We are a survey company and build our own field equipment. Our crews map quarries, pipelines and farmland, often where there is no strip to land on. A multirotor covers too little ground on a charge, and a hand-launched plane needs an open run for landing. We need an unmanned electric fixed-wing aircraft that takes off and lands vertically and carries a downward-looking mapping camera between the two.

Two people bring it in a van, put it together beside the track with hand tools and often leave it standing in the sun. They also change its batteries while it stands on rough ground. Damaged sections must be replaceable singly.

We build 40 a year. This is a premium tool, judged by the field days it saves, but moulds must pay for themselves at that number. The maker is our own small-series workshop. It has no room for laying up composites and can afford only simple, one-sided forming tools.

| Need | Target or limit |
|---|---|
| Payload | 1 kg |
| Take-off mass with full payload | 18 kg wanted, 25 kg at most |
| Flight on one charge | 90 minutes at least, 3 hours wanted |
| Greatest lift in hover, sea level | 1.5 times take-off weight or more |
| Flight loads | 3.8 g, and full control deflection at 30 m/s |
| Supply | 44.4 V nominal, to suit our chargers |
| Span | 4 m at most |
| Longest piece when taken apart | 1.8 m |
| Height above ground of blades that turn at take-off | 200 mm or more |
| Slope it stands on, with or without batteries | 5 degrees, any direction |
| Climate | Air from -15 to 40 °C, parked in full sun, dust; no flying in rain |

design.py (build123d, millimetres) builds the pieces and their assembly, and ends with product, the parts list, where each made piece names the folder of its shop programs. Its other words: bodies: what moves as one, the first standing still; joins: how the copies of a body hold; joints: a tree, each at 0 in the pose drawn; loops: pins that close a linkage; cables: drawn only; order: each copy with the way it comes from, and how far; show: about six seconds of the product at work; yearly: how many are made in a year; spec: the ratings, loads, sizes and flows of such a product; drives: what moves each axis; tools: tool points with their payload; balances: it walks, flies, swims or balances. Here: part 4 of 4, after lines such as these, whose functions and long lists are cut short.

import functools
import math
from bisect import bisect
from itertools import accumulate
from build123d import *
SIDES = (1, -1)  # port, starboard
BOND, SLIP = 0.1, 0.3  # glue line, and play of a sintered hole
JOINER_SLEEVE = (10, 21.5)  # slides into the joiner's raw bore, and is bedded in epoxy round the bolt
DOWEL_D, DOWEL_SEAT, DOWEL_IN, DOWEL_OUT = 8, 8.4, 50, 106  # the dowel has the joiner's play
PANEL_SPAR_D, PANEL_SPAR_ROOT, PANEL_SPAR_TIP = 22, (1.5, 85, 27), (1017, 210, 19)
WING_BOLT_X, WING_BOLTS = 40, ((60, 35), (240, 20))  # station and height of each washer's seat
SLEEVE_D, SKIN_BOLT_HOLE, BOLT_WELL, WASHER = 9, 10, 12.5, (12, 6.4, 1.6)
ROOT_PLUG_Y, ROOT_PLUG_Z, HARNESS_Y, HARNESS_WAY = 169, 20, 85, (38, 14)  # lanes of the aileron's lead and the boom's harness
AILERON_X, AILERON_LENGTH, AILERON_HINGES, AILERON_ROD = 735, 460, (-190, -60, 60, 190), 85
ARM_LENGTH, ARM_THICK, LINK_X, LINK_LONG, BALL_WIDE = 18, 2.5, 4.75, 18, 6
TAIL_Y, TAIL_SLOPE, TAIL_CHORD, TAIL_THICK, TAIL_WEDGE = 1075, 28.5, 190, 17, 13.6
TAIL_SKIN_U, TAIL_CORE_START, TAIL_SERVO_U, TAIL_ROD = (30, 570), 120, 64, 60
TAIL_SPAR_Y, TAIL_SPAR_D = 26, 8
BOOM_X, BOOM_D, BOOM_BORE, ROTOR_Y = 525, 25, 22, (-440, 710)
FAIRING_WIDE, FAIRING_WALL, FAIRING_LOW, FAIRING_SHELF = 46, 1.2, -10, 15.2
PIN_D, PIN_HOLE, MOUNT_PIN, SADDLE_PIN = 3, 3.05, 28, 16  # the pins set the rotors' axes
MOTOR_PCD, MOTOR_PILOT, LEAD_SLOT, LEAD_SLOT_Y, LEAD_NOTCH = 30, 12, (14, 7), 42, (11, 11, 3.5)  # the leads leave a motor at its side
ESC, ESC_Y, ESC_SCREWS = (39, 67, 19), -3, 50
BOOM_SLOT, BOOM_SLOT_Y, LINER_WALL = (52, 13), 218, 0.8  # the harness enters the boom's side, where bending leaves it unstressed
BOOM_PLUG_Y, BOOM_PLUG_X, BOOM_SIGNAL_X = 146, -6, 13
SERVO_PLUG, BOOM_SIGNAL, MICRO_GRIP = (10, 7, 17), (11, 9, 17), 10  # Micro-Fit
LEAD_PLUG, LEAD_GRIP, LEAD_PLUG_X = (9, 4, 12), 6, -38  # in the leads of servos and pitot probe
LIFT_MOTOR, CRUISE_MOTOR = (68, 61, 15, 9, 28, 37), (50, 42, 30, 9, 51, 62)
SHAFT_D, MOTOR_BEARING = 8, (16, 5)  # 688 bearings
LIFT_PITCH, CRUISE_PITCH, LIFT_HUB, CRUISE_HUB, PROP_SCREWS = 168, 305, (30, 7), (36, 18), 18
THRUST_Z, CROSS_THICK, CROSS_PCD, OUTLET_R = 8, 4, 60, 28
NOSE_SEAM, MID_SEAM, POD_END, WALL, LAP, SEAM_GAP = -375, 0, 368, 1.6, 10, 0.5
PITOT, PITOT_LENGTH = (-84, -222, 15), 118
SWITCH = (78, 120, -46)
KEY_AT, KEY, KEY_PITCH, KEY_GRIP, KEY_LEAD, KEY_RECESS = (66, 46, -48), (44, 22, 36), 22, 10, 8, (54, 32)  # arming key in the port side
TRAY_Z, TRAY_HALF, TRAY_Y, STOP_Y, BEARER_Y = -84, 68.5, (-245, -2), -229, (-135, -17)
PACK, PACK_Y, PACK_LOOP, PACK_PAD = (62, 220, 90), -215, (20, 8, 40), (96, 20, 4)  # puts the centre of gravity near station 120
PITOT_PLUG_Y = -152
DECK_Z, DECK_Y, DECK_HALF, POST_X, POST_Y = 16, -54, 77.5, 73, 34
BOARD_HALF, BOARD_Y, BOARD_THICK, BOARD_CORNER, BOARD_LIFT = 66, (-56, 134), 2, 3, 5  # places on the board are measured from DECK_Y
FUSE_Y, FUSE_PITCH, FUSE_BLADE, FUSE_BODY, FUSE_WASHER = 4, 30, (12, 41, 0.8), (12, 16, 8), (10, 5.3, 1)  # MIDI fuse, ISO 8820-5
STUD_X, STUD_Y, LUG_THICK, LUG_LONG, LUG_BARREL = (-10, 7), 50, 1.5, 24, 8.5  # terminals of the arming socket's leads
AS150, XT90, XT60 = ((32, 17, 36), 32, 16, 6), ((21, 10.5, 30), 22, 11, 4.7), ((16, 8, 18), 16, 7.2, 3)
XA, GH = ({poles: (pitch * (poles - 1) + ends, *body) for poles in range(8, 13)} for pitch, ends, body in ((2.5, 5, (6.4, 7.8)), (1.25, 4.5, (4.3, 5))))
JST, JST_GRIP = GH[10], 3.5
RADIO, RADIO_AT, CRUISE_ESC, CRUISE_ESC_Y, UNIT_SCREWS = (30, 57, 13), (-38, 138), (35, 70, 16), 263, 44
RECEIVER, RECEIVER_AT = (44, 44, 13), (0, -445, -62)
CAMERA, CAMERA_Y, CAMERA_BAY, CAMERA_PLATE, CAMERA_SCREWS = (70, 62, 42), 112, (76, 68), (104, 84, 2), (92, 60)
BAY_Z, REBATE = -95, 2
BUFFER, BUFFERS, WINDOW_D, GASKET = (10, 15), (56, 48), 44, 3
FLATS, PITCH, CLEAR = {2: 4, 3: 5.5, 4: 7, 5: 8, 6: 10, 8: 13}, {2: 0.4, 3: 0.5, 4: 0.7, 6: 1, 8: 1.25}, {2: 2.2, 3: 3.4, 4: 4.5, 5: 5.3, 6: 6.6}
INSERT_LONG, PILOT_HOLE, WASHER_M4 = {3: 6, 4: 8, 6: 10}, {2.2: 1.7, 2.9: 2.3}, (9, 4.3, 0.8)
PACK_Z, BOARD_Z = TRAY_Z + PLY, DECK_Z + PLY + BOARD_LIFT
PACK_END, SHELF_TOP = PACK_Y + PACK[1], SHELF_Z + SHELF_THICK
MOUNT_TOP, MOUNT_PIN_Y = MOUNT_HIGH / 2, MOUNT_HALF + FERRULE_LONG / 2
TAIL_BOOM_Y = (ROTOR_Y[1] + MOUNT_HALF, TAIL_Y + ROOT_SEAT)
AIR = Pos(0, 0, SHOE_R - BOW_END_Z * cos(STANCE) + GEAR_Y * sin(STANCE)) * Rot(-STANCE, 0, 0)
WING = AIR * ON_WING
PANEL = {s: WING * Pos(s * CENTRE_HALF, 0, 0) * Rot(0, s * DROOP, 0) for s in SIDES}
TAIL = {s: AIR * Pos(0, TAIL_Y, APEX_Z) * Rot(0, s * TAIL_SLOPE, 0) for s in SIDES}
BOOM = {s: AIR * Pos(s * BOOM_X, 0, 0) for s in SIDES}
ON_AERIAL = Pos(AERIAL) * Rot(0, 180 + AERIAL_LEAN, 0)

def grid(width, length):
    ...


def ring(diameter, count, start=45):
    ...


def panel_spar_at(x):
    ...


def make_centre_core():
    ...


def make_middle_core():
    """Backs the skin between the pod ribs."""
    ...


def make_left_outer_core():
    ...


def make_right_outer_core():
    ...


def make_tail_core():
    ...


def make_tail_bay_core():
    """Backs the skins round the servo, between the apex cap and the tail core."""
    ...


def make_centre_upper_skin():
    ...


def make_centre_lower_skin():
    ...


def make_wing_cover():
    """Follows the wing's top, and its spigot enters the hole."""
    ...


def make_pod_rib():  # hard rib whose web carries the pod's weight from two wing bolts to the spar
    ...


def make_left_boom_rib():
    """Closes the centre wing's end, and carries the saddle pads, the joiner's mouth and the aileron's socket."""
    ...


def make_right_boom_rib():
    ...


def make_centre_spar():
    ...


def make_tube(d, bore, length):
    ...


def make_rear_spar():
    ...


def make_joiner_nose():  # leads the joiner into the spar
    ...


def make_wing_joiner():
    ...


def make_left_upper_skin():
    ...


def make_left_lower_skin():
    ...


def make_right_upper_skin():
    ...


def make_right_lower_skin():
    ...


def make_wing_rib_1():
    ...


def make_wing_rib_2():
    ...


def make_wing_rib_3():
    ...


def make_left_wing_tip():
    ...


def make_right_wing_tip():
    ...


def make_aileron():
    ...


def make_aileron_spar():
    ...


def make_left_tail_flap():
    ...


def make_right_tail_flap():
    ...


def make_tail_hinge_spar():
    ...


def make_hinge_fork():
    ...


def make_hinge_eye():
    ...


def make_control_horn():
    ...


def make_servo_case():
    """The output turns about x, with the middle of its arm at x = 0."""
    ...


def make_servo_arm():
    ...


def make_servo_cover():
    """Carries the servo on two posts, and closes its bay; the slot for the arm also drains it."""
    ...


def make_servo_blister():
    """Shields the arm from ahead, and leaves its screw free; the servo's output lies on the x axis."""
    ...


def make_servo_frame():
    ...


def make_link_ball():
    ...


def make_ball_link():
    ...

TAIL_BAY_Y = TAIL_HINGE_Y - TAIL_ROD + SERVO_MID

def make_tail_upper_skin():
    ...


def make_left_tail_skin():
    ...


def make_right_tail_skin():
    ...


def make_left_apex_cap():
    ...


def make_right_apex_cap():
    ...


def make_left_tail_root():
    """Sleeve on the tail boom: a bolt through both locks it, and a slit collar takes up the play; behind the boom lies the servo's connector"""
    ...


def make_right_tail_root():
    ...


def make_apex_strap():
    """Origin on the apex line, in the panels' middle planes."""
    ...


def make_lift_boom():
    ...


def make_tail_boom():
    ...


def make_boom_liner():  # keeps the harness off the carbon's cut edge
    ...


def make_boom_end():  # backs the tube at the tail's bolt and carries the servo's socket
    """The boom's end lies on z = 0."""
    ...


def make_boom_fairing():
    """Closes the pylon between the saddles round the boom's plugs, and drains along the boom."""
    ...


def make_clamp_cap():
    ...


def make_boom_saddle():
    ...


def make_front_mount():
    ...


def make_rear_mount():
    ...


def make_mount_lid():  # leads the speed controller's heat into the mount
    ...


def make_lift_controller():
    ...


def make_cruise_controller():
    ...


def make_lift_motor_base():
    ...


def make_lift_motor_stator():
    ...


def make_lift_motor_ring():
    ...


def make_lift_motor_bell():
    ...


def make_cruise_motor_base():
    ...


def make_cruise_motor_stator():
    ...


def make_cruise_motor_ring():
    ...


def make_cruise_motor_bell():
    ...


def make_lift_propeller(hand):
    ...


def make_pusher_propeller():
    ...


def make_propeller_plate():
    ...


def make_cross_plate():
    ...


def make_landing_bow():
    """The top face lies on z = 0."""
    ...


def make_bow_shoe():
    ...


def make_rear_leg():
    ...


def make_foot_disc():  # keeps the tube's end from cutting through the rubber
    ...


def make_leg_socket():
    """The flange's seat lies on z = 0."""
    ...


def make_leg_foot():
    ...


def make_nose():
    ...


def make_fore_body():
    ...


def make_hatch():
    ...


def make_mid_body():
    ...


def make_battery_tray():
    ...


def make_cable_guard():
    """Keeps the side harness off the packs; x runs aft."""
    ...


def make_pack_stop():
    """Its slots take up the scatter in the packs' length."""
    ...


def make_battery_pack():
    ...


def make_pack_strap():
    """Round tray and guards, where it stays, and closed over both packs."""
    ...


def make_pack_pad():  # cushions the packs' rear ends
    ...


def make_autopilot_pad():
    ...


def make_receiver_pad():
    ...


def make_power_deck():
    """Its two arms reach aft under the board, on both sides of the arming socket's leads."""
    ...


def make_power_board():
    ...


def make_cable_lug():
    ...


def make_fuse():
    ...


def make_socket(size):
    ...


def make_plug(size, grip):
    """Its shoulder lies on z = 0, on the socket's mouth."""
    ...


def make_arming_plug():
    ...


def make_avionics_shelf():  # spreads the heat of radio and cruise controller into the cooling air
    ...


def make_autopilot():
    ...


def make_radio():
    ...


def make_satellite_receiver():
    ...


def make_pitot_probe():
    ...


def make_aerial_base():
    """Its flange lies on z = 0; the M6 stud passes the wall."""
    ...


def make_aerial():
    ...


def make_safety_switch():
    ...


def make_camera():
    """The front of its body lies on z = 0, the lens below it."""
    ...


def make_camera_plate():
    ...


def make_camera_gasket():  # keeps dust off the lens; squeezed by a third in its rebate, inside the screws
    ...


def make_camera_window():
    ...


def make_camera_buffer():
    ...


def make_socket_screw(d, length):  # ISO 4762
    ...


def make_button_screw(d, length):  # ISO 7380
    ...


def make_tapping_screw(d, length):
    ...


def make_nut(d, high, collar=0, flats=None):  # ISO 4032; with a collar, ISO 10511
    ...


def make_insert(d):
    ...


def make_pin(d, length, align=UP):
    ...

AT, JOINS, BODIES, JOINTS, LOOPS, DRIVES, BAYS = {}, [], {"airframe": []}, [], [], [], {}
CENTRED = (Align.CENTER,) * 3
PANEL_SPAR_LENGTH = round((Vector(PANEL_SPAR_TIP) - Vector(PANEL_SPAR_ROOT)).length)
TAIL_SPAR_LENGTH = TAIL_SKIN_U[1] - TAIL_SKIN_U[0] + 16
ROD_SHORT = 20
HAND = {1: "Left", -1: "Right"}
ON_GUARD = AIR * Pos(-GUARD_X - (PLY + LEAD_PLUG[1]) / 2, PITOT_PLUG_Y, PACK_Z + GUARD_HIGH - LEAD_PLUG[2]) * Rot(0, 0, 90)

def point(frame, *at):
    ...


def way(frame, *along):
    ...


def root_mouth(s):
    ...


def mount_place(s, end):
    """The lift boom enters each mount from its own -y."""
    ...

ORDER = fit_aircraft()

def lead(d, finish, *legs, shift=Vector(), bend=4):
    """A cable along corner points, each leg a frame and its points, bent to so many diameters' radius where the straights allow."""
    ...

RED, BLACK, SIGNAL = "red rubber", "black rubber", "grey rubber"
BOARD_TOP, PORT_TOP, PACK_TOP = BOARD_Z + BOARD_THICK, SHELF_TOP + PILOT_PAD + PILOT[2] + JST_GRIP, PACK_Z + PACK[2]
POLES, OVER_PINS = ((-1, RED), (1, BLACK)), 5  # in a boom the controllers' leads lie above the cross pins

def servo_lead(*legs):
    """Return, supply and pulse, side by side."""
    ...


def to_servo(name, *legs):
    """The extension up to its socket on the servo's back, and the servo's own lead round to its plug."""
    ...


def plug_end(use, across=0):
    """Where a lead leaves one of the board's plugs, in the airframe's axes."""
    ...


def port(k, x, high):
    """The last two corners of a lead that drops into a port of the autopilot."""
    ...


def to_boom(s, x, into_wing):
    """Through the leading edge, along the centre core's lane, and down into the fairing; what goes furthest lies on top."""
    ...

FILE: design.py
def wing_harness(s):
    side, cables = "port" if s > 0 else "starboard", []
    for k, colour in POLES:
        x, y, z = plug_end(f"{side} pack", k * AS150[2] / 2)
        start = (s * PACK[0] + k * AS150[2]) / 2, PACK_Y + 12
        cables.append(lead(6.3, colour, (AIR, (*start, PACK_TOP), (*start, z), (x, y - 14, z), (x, y, z))))
        x, y, z = plug_end(f"{side} boom", k * XT90[2] / 2)
        pole, into_wing, low = BOOM_PLUG_X + k * XT90[2] / 2, s * 8 + k * 3, FAIRING_SHELF + XT90[0][1] / 2
        *legs, drop = to_boom(s, pole, into_wing)
        cables.append(lead(5, colour, (AIR, (x, y, z), (x, y - 16, z), (x, y - 16, z + 31), (into_wing, -30, z + 31)), *legs, (BOOM[s], (pole, drop, low), (pole, BOOM_PLUG_Y - XT90[0][2], low))))
        # From the plug round the boom into its slot, to a soldered splice on the lead that joins both controllers
        tail, slot, bus = BOOM_PLUG_Y + XT90[1], BOOM_SLOT_Y + 2 - 5 * k, -2.1 * k
        cables.append(lead(5, colour, (BOOM[s], (pole, tail, low), (pole, tail + 8, low), (16, slot - 17, 17), (21, slot, -1), (bus, slot + 14, OVER_PINS - 4))))
        cables.append(lead(4, colour, (BOOM[s], (bus, ROTOR_Y[0] - ESC_Y + ESC[1] / 2, OVER_PINS), (bus, ROTOR_Y[1] + ESC_Y - ESC[1] / 2, OVER_PINS))))
    x, y, z = plug_end(f"{side} wing", 4)
    low, tail = FAIRING_SHELF + BOOM_SIGNAL[1] / 2, BOOM_PLUG_Y + MICRO_GRIP
    *legs, drop = to_boom(s, BOOM_SIGNAL_X, s * 17)
    cables.append(lead(3.5, SIGNAL, (AIR, (x, y, z), (x, y, z + 14), (s * 17, -14, z + 16)), *legs, (BOOM[s], (BOOM_SIGNAL_X, drop, low), (BOOM_SIGNAL_X, BOOM_PLUG_Y - BOOM_SIGNAL[2], low))))
    x, y, z = plug_end(f"{side} wing", -4)
    cables += servo_lead((AIR, (x, y, z), (x, y, z + 10), (s * 24, -8, z + 11)), (WING, (s * 24, 6, 10), (s * 24, 40, 10), (s * 24, 110, 5.5), (s * 24, ROOT_PLUG_Y, 5.5), (s * 24, ROOT_PLUG_Y, ROOT_PLUG_Z)),
                         (root_mouth(s), (0, 0, -SERVO_PLUG[2])))
    slack = [(s * x, ROOT_PLUG_Y, z) for x, z in ((24, ROOT_PLUG_Z), (24, 38), (44, 38), (44, 8), (62, 8), (62, 38), (80, 38), (80, 14), (215, 14))]
    cables += to_servo(f"{HAND[s].lower()} aileron", (root_mouth(s), (0, 0, MICRO_GRIP)), (PANEL[s], *slack, (s * 660, 216, 14)))
    mouth = BOOM_SLOT_Y - BOOM_SLOT[0] / 2
    for end, to in enumerate((-1, 1)):
        x, y, case = BOOM_SIGNAL_X + 2 * to, mouth + 10 + to * 1.5, ROTOR_Y[end] + to * (ESC_Y - ESC[1] / 2)
        cables.append(lead(2, SIGNAL, (BOOM[s], (x, tail, low + 2), (x, tail + 6, low + 2), (19, y - 14, 2), (19, y, 2), (6.3, y, 2), (6.3, y + to * 20, OVER_PINS), (6.3, case, OVER_PINS))))
        out, z = LEAD_SLOT_Y + 1, -MOUNT_TOP - LEAD_NOTCH[2]
        cables += [lead(3, BLACK, (mount_place(s, end), (x, ESC_Y + ESC[1] / 2, OVER_PINS), (x, out, OVER_PINS), (x, out, z), (x, LIFT_MOTOR[0] / 2 - LEAD_NOTCH[1], z)), bend=3) for x in (-3.1, 0, 3.1)]
    root = TAIL_BOOM_Y[1]
    cables += servo_lead((BOOM[s], (BOOM_SIGNAL_X, tail, low - 2), (BOOM_SIGNAL_X, tail + 15, low - 2), (18, mouth - 8, -2), (18, mouth + 10, -2), (6.4, mouth + 10, -2), (6.4, mouth + 25, -5.8),
                          (6.4, root - 120, -5.8), (0, root - 80, -6.8), (0, root - 38, -6.8), (0, root - 26, 0), (0, root - SERVO_PLUG[2], 0)))
    cables += to_servo(f"{HAND[s].lower()} tail flap", (BOOM[s], (0, root + MICRO_GRIP, 0), (0, root + 18, 0), (0, root + 30, -6), (0, root + 90, -5), (0, root + 90, 5), (0, TAIL_Y + TAIL_BAY_Y + 4, 0)),
                       (TAIL[s], (s * (TAIL_CORE_START + 2), TAIL_BAY_Y + 4, 0)))
    return cables


def pod_harness():
    cables, esc_top, first = [], SHELF_TOP + CRUISE_ESC[2], CRUISE_ESC_Y - CRUISE_ESC[1] / 2 + 6
    for (k, colour), stud in zip(POLES, STUD_X):
        x, y, z = plug_end("cruise", k * XT60[2] / 2)
        lane = 53 + 2.1 * k
        cables.append(lead(4, colour, (AIR, (x, y, z), (x, y - 13, z), (x, y - 13, z + 24), (lane, -60, z + 22), (lane, -10, 41), (lane, 28, 41), (lane, 54, BOARD_TOP + 3), (lane, 86, BOARD_TOP + 3),
                                       (lane - 12, 190, 16), (8 + 4 * k, first, esc_top + 17), (8 + 4 * k, first, esc_top))))
        (x, y, z), lug = Vector(KEY_AT) + (-KEY[2], 0, k * KEY_PITCH / 2), BOARD_Z - LUG_BARREL / 2 - SLIP
        cables.append(lead(KEY_LEAD, RED, (AIR, (stud, DECK_Y + STUD_Y + LUG_LONG, lug), (stud, y, lug), (stud - 3, y, z), (x, y, z))))
    rear, notch, over = CRUISE_ESC_Y + CRUISE_ESC[1] / 2, POD_END + CROSS_THICK + LEAD_NOTCH[2], THRUST_Z + OUTLET_R
    for x in (-3.5, 0, 3.5):
        cables.append(lead(3.4, BLACK, (AIR, (x, rear, -10), (x, rear + 10, -10), (x, POD_END - 18, over), (x, notch, over), (x, notch, THRUST_Z + CRUISE_MOTOR[0] / 2 - LEAD_NOTCH[1])), bend=3))
    outputs, avionics, to_radio, to_camera = plug_end("outputs"), plug_end("avionics"), plug_end("payload", -2), plug_end("payload", 2)
    radio_top, camera_top, high, wall = SHELF_TOP + RADIO[2], BAY_Z + BUFFER[1] + CAMERA[2], outputs[2], -TRAY_HALF - 4.5

    def aft(at):
        return at, (at[0], at[1] + 8, at[2])

    cables += [
        lead(3, SIGNAL, (AIR, outputs, *port(0, 0, high))),
        lead(3, SIGNAL, (AIR, *aft(avionics), *port(1, -4, high))),
        lead(2, RED, (AIR, *aft(to_radio), (RADIO_AT[0], RADIO_AT[1] - 20, 12), (RADIO_AT[0], RADIO_AT[1] - 20, radio_top))),
        lead(2, RED, (AIR, *aft(to_camera), (35, 122, 12), (35, 122, -24), (30, 122, camera_top))),
        lead(2, SIGNAL, (AIR, (RADIO_AT[0], RADIO_AT[1] - 2, radio_top), (RADIO_AT[0], RADIO_AT[1] - 2, 20), *port(2, -4, 20))),
        lead(2, SIGNAL, (AIR, (30, 136, camera_top), (35, 138, -24), (35, 145, 20), *port(3, 4, 20))),
        lead(2, SIGNAL, (AIR, (SWITCH[0] - 20, SWITCH[1], SWITCH[2]), (42, SWITCH[1], SWITCH[2]), (42, 150, -32), (40, 155, 20), *port(4, 4, 20))),
        lead(3, SIGNAL, (AIR, (0, RECEIVER_AT[1] + RECEIVER[1] / 2, -54), (0, -408, -54), (-69, -388, -52), (-69, -280, -48), (wall, -250, -48), (wall, -20, -48), (-69.5, 70, -48), (-63, 150, -25), (-57, 164, 21), *port(5, -4, 21))),
        lead(2, SIGNAL, (AIR, PITOT, (PITOT[0], PITOT[1] + 7, PITOT[2]), (-70, PITOT[1] + 19, PITOT[2]), (-70, PITOT_PLUG_Y - 10, 20)), (ON_GUARD, (0, 0, 45), (0, 0, LEAD_PLUG[2] + LEAD_GRIP))),
        lead(2, SIGNAL, (ON_GUARD, (0, 0, 0), (0, 0, -9)), (AIR, (wall, -136, -54), (wall, -20, -38), (-69.5, 70, -36), (-67, 100, -36), (-60, 168, -26), (-54, 174, 20), *port(6, -4, 20))),
        lead(2, SIGNAL, (AIR, (-8, first, esc_top), (-8, first, 19), *port(7, -4, 19))),
        lead(2, BLACK, (AIR * ON_AERIAL, (0, 3, -9.5), (0, 12, -9.5)), (AIR, (wall - 1, -29, -86), (wall, -14, -70), (-69.5, 70, -56), (-63, 122, -30), (-63, 126, -12), (RADIO_AT[0] - RADIO[0] / 2, 126, -12))),
    ]
    return cables


def copies(piece, part):
    return [place * part for place in AT[piece]]


if __name__ == "__main__":
    assembly = Compound(children=[
        *copies("Nose", make_nose()),  # Nose
        *copies("Fore body", make_fore_body()),  # Fore body
        *copies("Mid body", make_mid_body()),  # Mid body
        *copies("Hatch", make_hatch()),  # Hatch
        *copies("Centre upper skin", make_centre_upper_skin()),  # Centre upper skin
        *copies("Centre lower skin", make_centre_lower_skin()),  # Centre lower skin
        *copies("Left upper skin", make_left_upper_skin()),  # Left upper skin
        *copies("Left lower skin", make_left_lower_skin()),  # Left lower skin
        *copies("Right upper skin", make_right_upper_skin()),  # Right upper skin
        *copies("Right lower skin", make_right_lower_skin()),  # Right lower skin
        *copies("Tail upper skin", make_tail_upper_skin()),  # Tail upper skin
        *copies("Left tail skin", make_left_tail_skin()),  # Left tail skin
        *copies("Right tail skin", make_right_tail_skin()),  # Right tail skin
        *copies("Left wing tip", make_left_wing_tip()),  # Left wing tip
        *copies("Right wing tip", make_right_wing_tip()),  # Right wing tip
        *copies("Left apex cap", make_left_apex_cap()),  # Left apex cap
        *copies("Right apex cap", make_right_apex_cap()),  # Right apex cap
        *copies("Left tail root", make_left_tail_root()),  # Left tail root
        *copies("Right tail root", make_right_tail_root()),  # Right tail root
        *copies("Wing cover", make_wing_cover()),  # Wing cover
        *copies("Pod rib", make_pod_rib()),  # Pod rib
        *copies("Left boom rib", make_left_boom_rib()),  # Left boom rib
        *copies("Right boom rib", make_right_boom_rib()),  # Right boom rib
        *copies("Servo cover", make_servo_cover()),  # Servo cover
        *copies("Servo blister", make_servo_blister()),  # Servo blister
        *copies("Servo frame", make_servo_frame()),  # Servo frame
        *copies("Control horn", make_control_horn()),  # Control horn
        *copies("Pack stop", make_pack_stop()),  # Pack stop
        *copies("Boom liner", make_boom_liner()),  # Boom liner
        *copies("Boom fairing", make_boom_fairing()),  # Boom fairing
        *copies("Boom end", make_boom_end()),  # Boom end
        *copies("Joiner nose", make_joiner_nose()),  # Joiner nose
        *copies("Aileron", make_aileron()),  # Aileron
        *copies("Aileron spar", make_aileron_spar()),  # Aileron spar
        *copies("Left tail flap", make_left_tail_flap()),  # Left tail flap
        *copies("Right tail flap", make_right_tail_flap()),  # Right tail flap
        *copies("Tail hinge spar", make_tail_hinge_spar()),  # Tail hinge spar
        *copies("Centre core", make_centre_core()),  # Centre core
        *copies("Left outer core", make_left_outer_core()),  # Left outer core
        *copies("Right outer core", make_right_outer_core()),  # Right outer core
        *copies("Tail core", make_tail_core()),  # Tail core
        *copies("Middle core", make_middle_core()),  # Middle core
        *copies("Tail bay core", make_tail_bay_core()),  # Tail bay core
        *copies("Wing rib 1", make_wing_rib_1()),  # Wing rib 1
        *copies("Wing rib 2", make_wing_rib_2()),  # Wing rib 2
        *copies("Wing rib 3", make_wing_rib_3()),  # Wing rib 3
        *copies("Battery tray", make_battery_tray()),  # Battery tray
        *copies("Cable guard", make_cable_guard()),  # Cable guard
        *copies("Power deck", make_power_deck()),  # Power deck
        *copies("Wing joiner", make_wing_joiner()),  # Wing joiner
        *copies("Boom saddle", make_boom_saddle()),  # Boom saddle
        *copies("Clamp cap", make_clamp_cap()),  # Clamp cap
        *copies("Front mount", make_front_mount()),  # Front mount
        *copies("Rear mount", make_rear_mount()),  # Rear mount
        *copies("Mount lid", make_mount_lid()),  # Mount lid
        *copies("Propeller plate", make_propeller_plate()),  # Propeller plate
        *copies("Cross plate", make_cross_plate()),  # Cross plate
        *copies("Camera plate", make_camera_plate()),  # Camera plate
        *copies("Avionics shelf", make_avionics_shelf()),  # Avionics shelf
        *copies("Leg socket", make_leg_socket()),  # Leg socket
        *copies("Landing bow", make_landing_bow()),  # Landing bow
        *copies("Rear leg", make_rear_leg()),  # Rear leg
        *copies("Foot disc", make_foot_disc()),  # Foot disc
        *copies("Apex strap", make_apex_strap()),  # Apex strap
        *copies("Pack pad", make_pack_pad()),  # Pack pad
        *copies("Autopilot pad", make_autopilot_pad()),  # Autopilot pad
        *copies("Receiver pad", make_receiver_pad()),  # Receiver pad
        *copies("Camera gasket", make_camera_gasket()),  # Camera gasket
        *copies("Power board", make_power_board()),  # Power board
        *copies("Centre spar", make_centre_spar()),  # Centre spar
        *copies("Rear spar", make_rear_spar()),  # Rear spar
        *copies("Outer spar", make_tube(PANEL_SPAR_D, PANEL_SPAR_D - 2, PANEL_SPAR_LENGTH)),  # Outer spar
        *copies("Tail spar", make_tube(TAIL_SPAR_D, TAIL_SPAR_D - 2, TAIL_SPAR_LENGTH)),  # Tail spar
        *copies("Wing dowel", make_pin(DOWEL_D, DOWEL_IN + DOWEL_OUT)),  # Wing dowel
        *copies("Lift boom", make_lift_boom()),  # Lift boom
        *copies("Tail boom", make_tail_boom()),  # Tail boom
        *copies("Lift motor base", make_lift_motor_base()),  # Lift motor base
        *copies("Lift motor stator", make_lift_motor_stator()),  # Lift motor stator
        *copies("Lift motor ring", make_lift_motor_ring()),  # Lift motor ring
        *copies("Lift motor bell", make_lift_motor_bell()),  # Lift motor bell
        *copies("Lift motor bearing", make_tube(MOTOR_BEARING[0], SHAFT_D, MOTOR_BEARING[1])),  # Lift motor bearing
        *copies("Cruise motor base", make_cruise_motor_base()),  # Cruise motor base
        *copies("Cruise motor stator", make_cruise_motor_stator()),  # Cruise motor stator
        *copies("Cruise motor ring", make_cruise_motor_ring()),  # Cruise motor ring
        *copies("Cruise motor bell", make_cruise_motor_bell()),  # Cruise motor bell
        *copies("Cruise motor bearing", make_tube(MOTOR_BEARING[0], SHAFT_D, MOTOR_BEARING[1])),  # Cruise motor bearing
        *copies("Clockwise propeller", make_lift_propeller(1)),  # Clockwise propeller
        *copies("Anticlockwise propeller", make_lift_propeller(-1)),  # Anticlockwise propeller
        *copies("Pusher propeller", make_pusher_propeller()),  # Pusher propeller
        *copies("Lift controller", make_lift_controller()),  # Lift controller
        *copies("Cruise controller", make_cruise_controller()),  # Cruise controller
        *copies("Servo case", make_servo_case()),  # Servo case
        *copies("Servo arm", make_servo_arm()),  # Servo arm
        *copies("Hinge fork", make_hinge_fork()),  # Hinge fork
        *copies("Hinge eye", make_hinge_eye()),  # Hinge eye
        *copies("Ball link", make_ball_link()),  # Ball link
        *copies("Link ball", make_link_ball()),  # Link ball
        *copies("Aileron rod", make_pin(3, AILERON_ROD - ROD_SHORT, CENTRED)),  # Aileron rod
        *copies("Tail rod", make_pin(3, TAIL_ROD - ROD_SHORT, CENTRED)),  # Tail rod
        *copies("Battery pack", make_battery_pack()),  # Battery pack
        *copies("Pack strap", make_pack_strap()),  # Pack strap
        *copies("Autopilot", make_autopilot()),  # Autopilot
        *copies("Radio", make_radio()),  # Radio
        *copies("Satellite receiver", make_satellite_receiver()),  # Satellite receiver
        *copies("Pitot probe", make_pitot_probe()),  # Pitot probe
        *copies("Aerial", make_aerial()),  # Aerial
        *copies("Aerial base", make_aerial_base()),  # Aerial base
        *copies("Aerial nut", make_nut(6, 2, flats=8)),  # Aerial nut
        *copies("Safety switch", make_safety_switch()),  # Safety switch
        *copies("Switch nut", make_nut(12, 2, flats=14)),  # Switch nut
        *copies("Camera", make_camera()),  # Camera
        *copies("Camera window", make_camera_window()),  # Camera window
        *copies("Camera buffer", make_camera_buffer()),  # Camera buffer
        *copies("Main fuse", make_fuse()),  # Main fuse
        *copies("Boom fuse", make_fuse()),  # Boom fuse
        *copies("Cruise fuse", make_fuse()),  # Cruise fuse
        *copies("Cable lug", make_cable_lug()),  # Cable lug
        *copies("Lead socket", make_socket(LEAD_PLUG)),  # Lead socket
        *copies("Lead plug", make_plug(LEAD_PLUG, LEAD_GRIP)),  # Lead plug
        *copies("Power socket", make_socket(XT90[0])),  # Power socket
        *copies("Cruise socket", make_socket(XT60[0])),  # Cruise socket
        *copies("Power plug", make_plug(*XT90[:2])),  # Power plug
        *copies("Cruise plug", make_plug(*XT60[:2])),  # Cruise plug
        *copies("Pack socket", make_socket(AS150[0])),  # Pack socket
        *copies("Pack plug", make_plug(*AS150[:2])),  # Pack plug
        *copies("Arming socket", make_socket(KEY)),  # Arming socket
        *copies("Arming plug", make_arming_plug()),  # Arming plug
        *copies("Signal socket", make_socket(JST)),  # Signal socket
        *copies("Signal plug", make_plug(JST, JST_GRIP)),  # Signal plug
        *copies("Avionics socket", make_socket(GH[12])),  # Avionics socket
        *copies("Avionics plug", make_plug(GH[12], JST_GRIP)),  # Avionics plug

        *copies("Payload socket", make_socket(GH[8])),  # Payload socket
        *copies("Payload plug", make_plug(GH[8], JST_GRIP)),  # Payload plug
        *copies("Port wing socket", make_socket(XA[9])),  # Port wing socket
        *copies("Port wing plug", make_plug(XA[9], JST_GRIP)),  # Port wing plug
        *copies("Starboard wing socket", make_socket(XA[11])),  # Starboard wing socket
        *copies("Starboard wing plug", make_plug(XA[11], JST_GRIP)),  # Starboard wing plug
        *copies("Boom socket", make_socket(XT90[0])),  # Boom socket
        *copies("Boom plug", make_plug(*XT90[:2])),  # Boom plug
        *copies("Boom signal socket", make_socket(BOOM_SIGNAL)),  # Boom signal socket
        *copies("Boom signal plug", make_plug(BOOM_SIGNAL, MICRO_GRIP)),  # Boom signal plug
        *copies("Servo socket", make_socket(SERVO_PLUG)),  # Servo socket
        *copies("Servo plug", make_plug(SERVO_PLUG, MICRO_GRIP)),  # Servo plug
        *copies("Bow shoe", make_bow_shoe()),  # Bow shoe
        *copies("Leg foot", make_leg_foot()),  # Leg foot
        *copies("Board spacer", make_tube(6, 3.2, BOARD_LIFT)),  # Board spacer
        *copies("Front bolt sleeve", make_tube(SLEEVE_D, WASHER[1], WING_BOLTS[0][1])),  # Front bolt sleeve
        *copies("Rear bolt sleeve", make_tube(SLEEVE_D, WASHER[1], WING_BOLTS[1][1])),  # Rear bolt sleeve
        *copies("Joiner sleeve", make_tube(JOINER_SLEEVE[0], CLEAR[4], JOINER_SLEEVE[1])),  # Joiner sleeve
        *copies("Pusher washer", make_tube(24, 8.4, 2)),  # Pusher washer
        *copies("Front wing bolt", make_socket_screw(6, 45)),  # Front wing bolt
        *copies("Rear wing bolt", make_socket_screw(6, 30)),  # Rear wing bolt
        *copies("Bow bolt", make_socket_screw(6, 16)),  # Bow bolt
        *copies("Joiner bolt", make_socket_screw(4, 40)),  # Joiner bolt
        *copies("Tail bolt", make_socket_screw(4, 40)),  # Tail bolt
        *copies("Saddle bolt", make_socket_screw(4, 55)),  # Saddle bolt
        *copies("Cap screw", make_socket_screw(4, 20)),  # Cap screw
        *copies("Stop screw", make_socket_screw(4, 16)),  # Stop screw
        *copies("Cross plate screw", make_socket_screw(4, 12)),  # Cross plate screw
        *copies("Propeller screw", make_socket_screw(3, 14)),  # Propeller screw
        *copies("Link screw", make_socket_screw(2, 12)),  # Link screw
        *copies("Lift motor screw", make_button_screw(4, 8)),  # Lift motor screw
        *copies("Cruise motor screw", make_button_screw(4, 10)),  # Cruise motor screw
        *copies("Hatch screw", make_button_screw(3, 10)),  # Hatch screw
        *copies("Board screw", make_button_screw(3, 16)),  # Board screw
        *copies("Fuse screw", make_button_screw(5, 12)),  # Fuse screw
        *copies("Button screw M3x8", make_button_screw(3, 8)),  # Button screw M3x8
        *copies("Button screw M3x6", make_button_screw(3, 6)),  # Button screw M3x6
        *copies("Servo screw", make_tapping_screw(2.2, 9.5)),  # Servo screw
        *copies("Shelf screw", make_tapping_screw(2.9, 9.5)),  # Shelf screw
        *copies("Pusher nut", make_nut(8, 6.8, 2.4)),  # Pusher nut
        *copies("Collar nut", make_nut(4, 3.2, 1.8)),  # Collar nut
        *copies("Lock nut M3", make_nut(3, 2.4, 1.6)),  # Lock nut M3
        *copies("Lock nut M5", make_nut(5, 4.7, 1.5)),  # Lock nut M5
        *copies("Fuse washer", make_tube(*FUSE_WASHER)),  # Fuse washer
        *copies("Nut M3", make_nut(3, 2.4)),  # Nut M3
        *copies("Link nut", make_nut(2, 1.6, 0.6)),  # Link nut
        *copies("Washer M6", make_tube(*WASHER)),  # Washer M6
        *copies("Washer M4", make_tube(*WASHER_M4)),  # Washer M4
        *copies("Apex pin", make_pin(3, 14, CENTRED)),  # Apex pin
        *copies("Mount pin", make_pin(PIN_D, MOUNT_PIN, CENTRED)),  # Mount pin
        *copies("Saddle pin", make_pin(PIN_D, SADDLE_PIN, CENTRED)),  # Saddle pin
        *copies("Insert M3", make_insert(3)),  # Insert M3
        *copies("Insert M4", make_insert(4)),  # Insert M4
        *copies("Insert M6", make_insert(6)),  # Insert M6
    ])

GREY, DARK, ANODISED, CARBON, BLACK_ZINC = "#bcc4cc paint", "black plastic", "black anodised", "#17181a plastic", "black zinc steel"


def made(name, material, finish):
    return {name: {"folder": name.lower().replace(" ", "_"), "material": material, "finish": finish}}


def bought(name, sold_as, material=None, finish=None, grams=None, **more):
    return {name: {"bought": sold_as, **{k: v for k, v in (("material", material), ("finish", finish), ("grams", grams)) if v}, **more}}


def thread(d, start, end, male=False, pitch=None):
    return {"male": male, "d": d, "pitch": pitch or PITCH[d], "from": list(start), "to": list(end)}


def tapped(d, places, z0, z1):
    return [thread(d, (x, y, z0), (x, y, z1)) for x, y in places]


def motor_pieces(kind, sold_as, grams, bell_threads):
    parts = (("base", "aluminium 7075", "aluminium"), ("stator", "copper on silicon steel", "copper"), ("bearing", "bearing steel", "steel"), ("ring", "steel and magnets", ANODISED), ("bell", "aluminium and steel", "aluminium"))
    threads = {"base": {"threads": tapped(4, ring(MOTOR_PCD, 4), 0, 6)}, "bell": {"threads": bell_threads}}
    return {k: v for (part, material, finish), g in zip(parts, grams) for k, v in bought(f"{kind} motor {part}", sold_as, material, finish, g, **threads.get(part, {})).items()}


SERVO = "digital wing servo 30 x 10 x 35 with O-ring seals, IP67, metal gears 250:1, 7.4 V 2 A, 1.05 N m"
HINGE_POINT, BALL_LINK, STUB_AERIAL = "pinned hinge point 3 mm", "ball link M3 with 2 mm ball", "stub aerial with bulkhead stud"
PIECES = [
    made("Nose", "PA12", GREY),
    made("Fore body", "PA12", GREY),
    made("Mid body", "PA12", GREY),
    made("Hatch", "PA12", GREY),
    made("Centre upper skin", "ASA", GREY),
    made("Centre lower skin", "ASA", GREY),
    made("Left upper skin", "ASA", GREY),
    made("Left lower skin", "ASA", GREY),
    made("Right upper skin", "ASA", GREY),
    made("Right lower skin", "ASA", GREY),
    made("Tail upper skin", "ASA", GREY),
    made("Left tail skin", "ASA", GREY),
    made("Right tail skin", "ASA", GREY),
    made("Left wing tip", "PA12", GREY),
    made("Right wing tip", "PA12", GREY),
    made("Left apex cap", "PA12", GREY),
    made("Right apex cap", "PA12", GREY),
    made("Left tail root", "PA12", GREY),
    made("Right tail root", "PA12", GREY),
    made("Wing cover", "PA12", GREY),
    made("Pod rib", "PA12", DARK),
    made("Left boom rib", "PA12", DARK),
    made("Right boom rib", "PA12", DARK),
    made("Servo cover", "PA12", DARK),
    made("Servo blister", "PA12", DARK),
    made("Servo frame", "PA12", DARK),
    made("Control horn", "PA12", DARK),
    made("Pack stop", "PA12", DARK),
    made("Boom liner", "PA12", DARK),
    made("Boom fairing", "PA12", DARK),
    made("Boom end", "PA12", DARK),
    made("Joiner nose", "PA12", DARK),
    made("Aileron", "spruce", GREY),
    made("Aileron spar", "spruce", GREY),
    made("Left tail flap", "spruce", GREY),
    made("Right tail flap", "spruce", GREY),
    made("Tail hinge spar", "spruce", GREY),
    made("Centre core", "foam", "white foam"),
    made("Left outer core", "foam", "white foam"),
    made("Right outer core", "foam", "white foam"),
    made("Tail core", "foam", "white foam"),
    made("Wing rib 1", "plywood", "plywood"),
    made("Wing rib 2", "plywood", "plywood"),
    made("Wing rib 3", "plywood", "plywood"),
    made("Battery tray", "plywood", "black paint"),
    made("Cable guard", "plywood", "black paint"),
    made("Power deck", "plywood", "black paint"),
    made("Wing joiner", "aluminium 6061-T6", "clear anodised"),
    made("Boom saddle", "aluminium 6061-T6", ANODISED),
    made("Clamp cap", "aluminium 6061-T6", ANODISED),
    made("Front mount", "aluminium 6061-T6", ANODISED),
    made("Rear mount", "aluminium 6061-T6", ANODISED),
    made("Mount lid", "aluminium 6061-T6", ANODISED),
    made("Propeller plate", "aluminium 6061-T6", ANODISED),
    made("Cross plate", "aluminium 6061-T6", ANODISED),
    made("Camera plate", "aluminium 6061-T6", ANODISED),
    made("Avionics shelf", "aluminium 6061-T6", ANODISED),
    made("Leg socket", "aluminium 6061-T6", ANODISED),
    made("Landing bow", "aluminium 6061-T6", ANODISED),
    made("Rear leg", "aluminium 7075-T6", ANODISED),
    made("Foot disc", "aluminium 6061-T6", "aluminium"),
    made("Apex strap", "aluminium 5052-H32", ANODISED),
    made("Pack pad", "foam", "black foam"),
    made("Autopilot pad", "foam", "black foam"),
    made("Receiver pad", "foam", "black foam"),
    made("Camera gasket", "foam", "black foam"),
    made("Power board", "FR4", "green plastic"),
    made("Middle core", "foam", "white foam"),
    made("Tail bay core", "foam", "white foam"),
    bought("Centre spar", "carbon square tube 28 x 1.3, cut and drilled", "carbon fibre", CARBON, 232),
    bought("Rear spar", "carbon tube 10 x 1, cut and its ends reamed 8.4", "carbon fibre", CARBON, 46),
    bought("Outer spar", "carbon tube 22 x 1", "carbon fibre", CARBON, 105),
    bought("Tail spar", "carbon tube 8 x 1", "carbon fibre", CARBON, 19),
    bought("Wing dowel", "carbon rod 8", "carbon fibre", CARBON, 12),
    bought("Lift boom", "carbon tube 25 x 1.5, cut, drilled and slotted", "carbon fibre", CARBON, 178),
    bought("Tail boom", "carbon tube 25 x 1.5, cut and drilled", "carbon fibre", CARBON, 60),
    motor_pieces("Lift", "brushless outrunner motor 6215, 24 slots 28 poles, 190 KV, 52 V 60 A", (50, 195, 4, 72, 45), tapped(3, ring(PROP_SCREWS, 2, 0), LIFT_MOTOR[5], LIFT_MOTOR[5] - 6)),
    motor_pieces("Cruise", "brushless outrunner motor 4230, 160 KV, 52 V 40 A", (45, 215, 4, 115, 65), [thread(8, (0, 0, CRUISE_MOTOR[5] + CRUISE_HUB[1] + 14), (0, 0, CRUISE_MOTOR[5] + CRUISE_HUB[1] - 2), True)]),
    bought("Clockwise propeller", "carbon propeller 22 x 6.6 clockwise", "carbon fibre", CARBON, 48),
    bought("Anticlockwise propeller", "carbon propeller 22 x 6.6 anticlockwise", "carbon fibre", CARBON, 48),
    bought("Pusher propeller", "carbon pusher propeller 20.5 x 12", "carbon fibre", CARBON, 105),
    bought("Lift controller", "potted brushless speed controller 12S, 52 V 60 A, IP55", "aluminium", ANODISED, 74, threads=tapped(3, ring(ESC_SCREWS, 2, 90), 0, 6)),
    bought("Cruise controller", "brushless speed controller 12S, 52 V 80 A", "aluminium", ANODISED, 90, threads=tapped(3, ring(UNIT_SCREWS, 2, 90), 0, 6)),
    bought("Servo case", SERVO, "aluminium", ANODISED, 27),
    bought("Servo arm", SERVO, "aluminium", ANODISED, 3),
    bought("Hinge fork", HINGE_POINT, "nylon", "white plastic", 0.2),
    bought("Hinge eye", HINGE_POINT, "nylon", "white plastic", 0.2),
    bought("Ball link", BALL_LINK, "nylon", DARK, 0.5, threads=[thread(3, (0, LINK_LONG, 0), (0, 8, 0))]),
    bought("Link ball", BALL_LINK, "brass", "brass", 0.5),
    bought("Aileron rod", "threaded pushrod M3 x 65", "stainless steel", "steel", 3, threads=[thread(3, (0, 0, (ROD_SHORT - AILERON_ROD) / 2), (0, 0, (AILERON_ROD - ROD_SHORT) / 2), True)]),
    bought("Tail rod", "threaded pushrod M3 x 40", "stainless steel", "steel", 2, threads=[thread(3, (0, 0, (ROD_SHORT - TAIL_ROD) / 2), (0, 0, (TAIL_ROD - ROD_SHORT) / 2), True)]),
    bought("Battery pack", "lithium battery pack 12S 44.4 V 16.5 Ah 165 A, with protection board, thermistor and pull loop", "lithium cells", "#2b3f73 plastic", 2900),
    bought("Pack strap", "hook-and-loop strap 20 x 550", "webbing", "black fabric", 10, flexible=True),
    bought("Autopilot", "autopilot with triple inertial unit and barometer, 5 V 2.5 W", "aluminium", "orange anodised", 75),
    bought("Radio", "telemetry and video radio modem, 80 km, 12 V 6 W", "aluminium", "aluminium", 55, threads=tapped(3, ring(UNIT_SCREWS, 2, 90), 0, 6)),
    bought("Satellite receiver", "satellite receiver with compass, 5 V 0.5 W", "ABS", DARK, 35),
    bought("Pitot probe", "pitot probe with airspeed sensor, 5 V 0.1 W", "aluminium", "#3c4046 paint", 12),
    bought("Aerial", STUB_AERIAL, "TPU", DARK, 4),
    bought("Aerial base", STUB_AERIAL, "brass", "brass", 9, threads=[thread(6, (0, 0, -11), (0, 0, -1), True, 0.75)]),
    bought("Aerial nut", "panel nut M6 x 0.75", "brass", "brass", 0.5, threads=[thread(6, (0, 0, 0), (0, 0, 2), pitch=0.75)]),
    bought("Safety switch", "lit safety push button 12 mm, 5 V", "aluminium", "red anodised", 7, threads=[thread(12, (0, 0, -14), (0, 0, -1), True, 0.75)]),
    bought("Switch nut", "panel nut M12 x 0.75", "brass", "nickel", 1, threads=[thread(12, (0, 0, 0), (0, 0, 2), pitch=0.75)]),
    bought("Camera", "mapping camera 26 Mpx with 25 mm lens, 12 V 6 W", "aluminium", DARK, 420, threads=tapped(3, grid(*BUFFERS), 0, 7)),
    bought("Camera window", "optical window 54 x 2", "glass", "clear", 11),
    bought("Camera buffer", "rubber buffer 10 x 15, M3 stud and M3 thread", "rubber and steel", "black rubber", 4, threads=[thread(3, (0, 0, 0), (0, 0, 6)), thread(3, (0, 0, BUFFER[1] + 6), (0, 0, BUFFER[1]), True)]),
    bought("Main fuse", "bolt-down MIDI fuse 125 A 58 V", "copper and nylon", "grey plastic", 5),
    bought("Boom fuse", "bolt-down MIDI fuse 100 A 58 V", "copper and nylon", "white plastic", 4),
    bought("Cruise fuse", "bolt-down MIDI fuse 50 A 58 V", "copper and nylon", "red plastic", 4),
    bought("Cable lug", "crimp ring lug for 6 AWG, M5", "tinned copper", "nickel", 6),
    bought("Lead socket", "keyed wire-to-wire socket, 4 poles 3 A", "nylon and brass", DARK, 0.5),
    bought("Lead plug", "keyed wire-to-wire plug, 4 poles 3 A", "nylon and brass", DARK, 0.5),
    bought("Power socket", "XT90 board socket, angled, 90 A", "nylon and brass", "yellow plastic", 9),
    bought("Cruise socket", "XT60 board socket, angled, 60 A", "nylon and brass", "yellow plastic", 4),
    bought("Power plug", "XT90 plug, 90 A", "nylon and brass", "yellow plastic", 8),
    bought("Cruise plug", "XT60 plug, 60 A", "nylon and brass", "yellow plastic", 4),
    bought("Pack socket", "AS150U board socket, angled, 150 A", "nylon and brass", DARK, 22),
    bought("Pack plug", "AS150U anti-spark plug, 150 A", "nylon and brass", DARK, 24),
    bought("Arming socket", "two-pole battery socket with shrouded contacts, 250 A", "nylon and brass", DARK, 45),
    bought("Arming plug", "anti-spark loop key, 250 A", "nylon and brass", "red plastic", 50),
    bought("Signal socket", "JST GH board socket, angled, 10 poles", "nylon and brass", "white plastic", 0.3),
    bought("Signal plug", "JST GH latching plug, 10 poles", "nylon and brass", "white plastic", 0.2),
    bought("Avionics socket", "JST GH board socket, angled, 12 poles", "nylon and brass", "white plastic", 0.3),
    bought("Avionics plug", "JST GH latching plug, 12 poles", "nylon and brass", "white plastic", 0.3),
    bought("Payload socket", "JST GH board socket, angled, 8 poles", "nylon and brass", "white plastic", 0.2),
    bought("Payload plug", "JST GH latching plug, 8 poles", "nylon and brass", "white plastic", 0.2),
    bought("Port wing socket", "JST XA board socket, upright, 9 poles", "nylon and brass", "white plastic", 1),
    bought("Port wing plug", "JST XA latching plug, 9 poles", "nylon and brass", "white plastic", 1),
    bought("Starboard wing socket", "JST XA board socket, upright, 11 poles", "nylon and brass", "white plastic", 1.2),
    bought("Starboard wing plug", "JST XA latching plug, 11 poles", "nylon and brass", "white plastic", 1.2),
    bought("Boom socket", "XT90 cable socket, 90 A", "nylon and brass", "yellow plastic", 9),
    bought("Boom plug", "XT90 plug, 90 A", "nylon and brass", "yellow plastic", 8),
    bought("Boom signal socket", "Micro-Fit socket, 6 poles 5 A", "nylon and brass", DARK, 1.5),
    bought("Boom signal plug", "Micro-Fit latching plug, 6 poles 5 A", "nylon and brass", DARK, 1.5),
    bought("Servo socket", "Micro-Fit socket, 3 poles 5 A", "nylon and brass", DARK, 1),
    bought("Servo plug", "Micro-Fit latching plug, 3 poles 5 A", "nylon and brass", DARK, 1),
    bought("Bow shoe", "push-on end cap for flat bar 14 x 6", "rubber", "black rubber", 3),
    bought("Leg foot", "push-on round ferrule 14, thick sole", "rubber", "black rubber", 4),
    bought("Board spacer", "spacer sleeve 6 x 3.2 x 5", "aluminium", "aluminium", 0.3),
    bought("Front bolt sleeve", "spacer sleeve 9 x 6.4 x 35", "aluminium", "aluminium", 3),
    bought("Rear bolt sleeve", "spacer sleeve 9 x 6.4 x 20", "aluminium", "aluminium", 2),
    bought("Joiner sleeve", "spacer sleeve 10 x 4.5 x 21.5", "aluminium", "aluminium", 4),
    bought("Pusher washer", "large washer ISO 7093 M8", "stainless steel", "steel", 6),
    bought("Front wing bolt", "ISO4762 M6x45"),
    bought("Rear wing bolt", "ISO4762 M6x30"),
    bought("Bow bolt", "ISO4762 M6x16", finish=BLACK_ZINC),
    bought("Joiner bolt", "ISO4762 M4x40"),
    bought("Tail bolt", "ISO4762 M4x40"),
    bought("Saddle bolt", "ISO4762 M4x55"),
    bought("Cap screw", "ISO4762 M4x20"),
    bought("Stop screw", "ISO4762 M4x16"),
    bought("Cross plate screw", "ISO4762 M4x12"),
    bought("Propeller screw", "ISO4762 M3x14", finish=BLACK_ZINC),
    bought("Link screw", "ISO4762 M2x12"),
    bought("Lift motor screw", "ISO7380 M4x8"),
    bought("Cruise motor screw", "ISO7380 M4x10"),
    bought("Hatch screw", "ISO7380 M3x10"),
    bought("Board screw", "ISO7380 M3x16"),
    bought("Fuse screw", "ISO7380 M5x12"),
    bought("Button screw M3x8", "ISO7380 M3x8"),
    bought("Button screw M3x6", "ISO7380 M3x6"),
    bought("Servo screw", "TAPPING 2.2x9.5"),
    bought("Shelf screw", "TAPPING 2.9x9.5"),
    bought("Pusher nut", "ISO7040 M8"),
    bought("Collar nut", "ISO10511 M4"),
    bought("Lock nut M3", "ISO10511 M3"),
    bought("Lock nut M5", "ISO7040 M5"),
    bought("Fuse washer", "ISO7089 M5"),
    bought("Nut M3", "ISO4032 M3"),
    bought("Link nut", "ISO10511 M2"),
    bought("Washer M6", "ISO7089 M6"),
    bought("Washer M4", "ISO7089 M4"),
    bought("Apex pin", "dowel pin 3 x 14", "stainless steel", "steel", 0.8),
    bought("Mount pin", "dowel pin 3 x 28", "stainless steel", "steel", 1.6),
    bought("Saddle pin", "dowel pin 3 x 16", "stainless steel", "steel", 0.9),
    bought("Insert M3", "INSERT M3x6"),
    bought("Insert M4", "INSERT M4x8"),
    bought("Insert M6", "INSERT M6x10"),
]

product = {
    "name": "Gokhan five-motor VTOL fixed-wing aircraft",
    "yearly": 40,
    "pieces": {name: entry for piece in PIECES for name, entry in piece.items()},
    "bodies": BODIES,
    "joins": JOINS,
    "joints": JOINTS,
    "loops": LOOPS,
    "drives": DRIVES,
    "tools": [{"on": "Camera-1", "at": point(AIR, 0, CAMERA_Y, BAY_Z + BUFFER[1]), "payload_kg": 1}],  # the most that the camera bay takes; the camera fitted weighs 420 g
    "balances": True,
    # Motor rail: two 12-cell packs side by side, 44.4 V (50.4 V full) 33 Ah, each by 8 AWG leads, a 150 A plug and a 125 A fuse; then 6 AWG, the 250 A arming key and a shunt.
    #   Hover takes 71 A at 5,000 rpm, transition 111 A; all five drives at their limits take 4 x 45 + 40 = 220 A, 110 A a pack. Full lift is 1.7 times the weight.
    #   The arming key, outside in the port side, goes in last; pulling it cuts all five drives. The safety switch and the radio's cut command stop their signals.
    #   Each boom: 100 A fuse (90 A for seconds), XT90, 10 AWG, XT90 in the fairing, 12 AWG to two 60 A controllers set to draw 45 A at most and to give 57 A, three phase leads a motor.
    #   Pusher: 50 A fuse, XT60, 12 AWG, 80 A controller set to 40 A at most, three phase leads. No brakes or encoders: the controllers sense back-EMF.
    # The low rails come from either pack through a diode, ahead of the main fuses and the key, and each converter has its own fuse: no drive's fault takes them down.
    # Servo rails: 7.4 V 5 A for each side (two servos of 2 A), with a fuse a servo; with the pulse signals, by each wing's signal leads to the aileron and, through the boom, the tail servo.
    # Avionics rails: two of 5 V 2 A to the autopilot, which feeds satellite receiver, airspeed probe and safety switch by their leads.
    # Payload rail: 12 V 2 A, fused, to camera and radio; each has a data lead to the autopilot, and the radio a coaxial one to the aerial.
    "cables": [*wing_harness(1), *wing_harness(-1), *pod_harness()],
    "order": ORDER,
    "show": [
        {"move": {"left aileron servo": 25, "right aileron servo": -25, "left tail flap servo": 30, "right tail flap servo": 30}, "seconds": 0.6},
        {"move": {"left aileron servo": -25, "right aileron servo": 25, "left tail flap servo": -30, "right tail flap servo": -30}, "seconds": 0.8},
        {"move": {"left aileron servo": 0, "right aileron servo": 0, "left tail flap servo": 0, "right tail flap servo": 0}, "seconds": 0.4},
        {"move": {"left front rotor": 1440, "right rear rotor": 1440, "right front rotor": -1440, "left rear rotor": -1440}, "seconds": 1.6, "steady": True},
        {"move": {"left front rotor": 2520, "right rear rotor": 2520, "right front rotor": -2520, "left rear rotor": -2520, "pusher": 1080}, "seconds": 1.2, "steady": True},
        {"move": {"pusher": 2520, "left aileron servo": 15, "right aileron servo": -15, "left tail flap servo": -18, "right tail flap servo": 18}, "seconds": 1.4, "steady": True},
    ],
    "spec": {
        "grams": 18000,
        "size": [3500, None, 600],
        "volts": 44.4,
        "loads": [  # in flight: full thrust, an outer wing's lift less its weight at 3.8 g, and full tail flap at 30 m/s
            *({"on": f"Lift motor base-{k}", "newtons": 95, "way": way(AIR, 0, 0, 1)} for k in range(1, 5)),
            {"on": "Cruise motor base-1", "newtons": 65, "way": way(AIR, 0, -1, 0)},
            *({"on": f"Outer spar-{k}", "newtons": 180, "way": way(PANEL[s], 0, 0, 1), "at": point(PANEL[s], s * 530, *list(panel_spar_at(530))[1:])} for k, s in enumerate(SIDES, 1)),
            *({"on": f"{HAND[s]} tail root-1", "newtons": 45, "way": way(AIR, 0, 0, -1), "at": point(BOOM[s], 0, TAIL_Y + TAIL_SPAR_Y, 0)} for s in SIDES),
        ],
    },
}
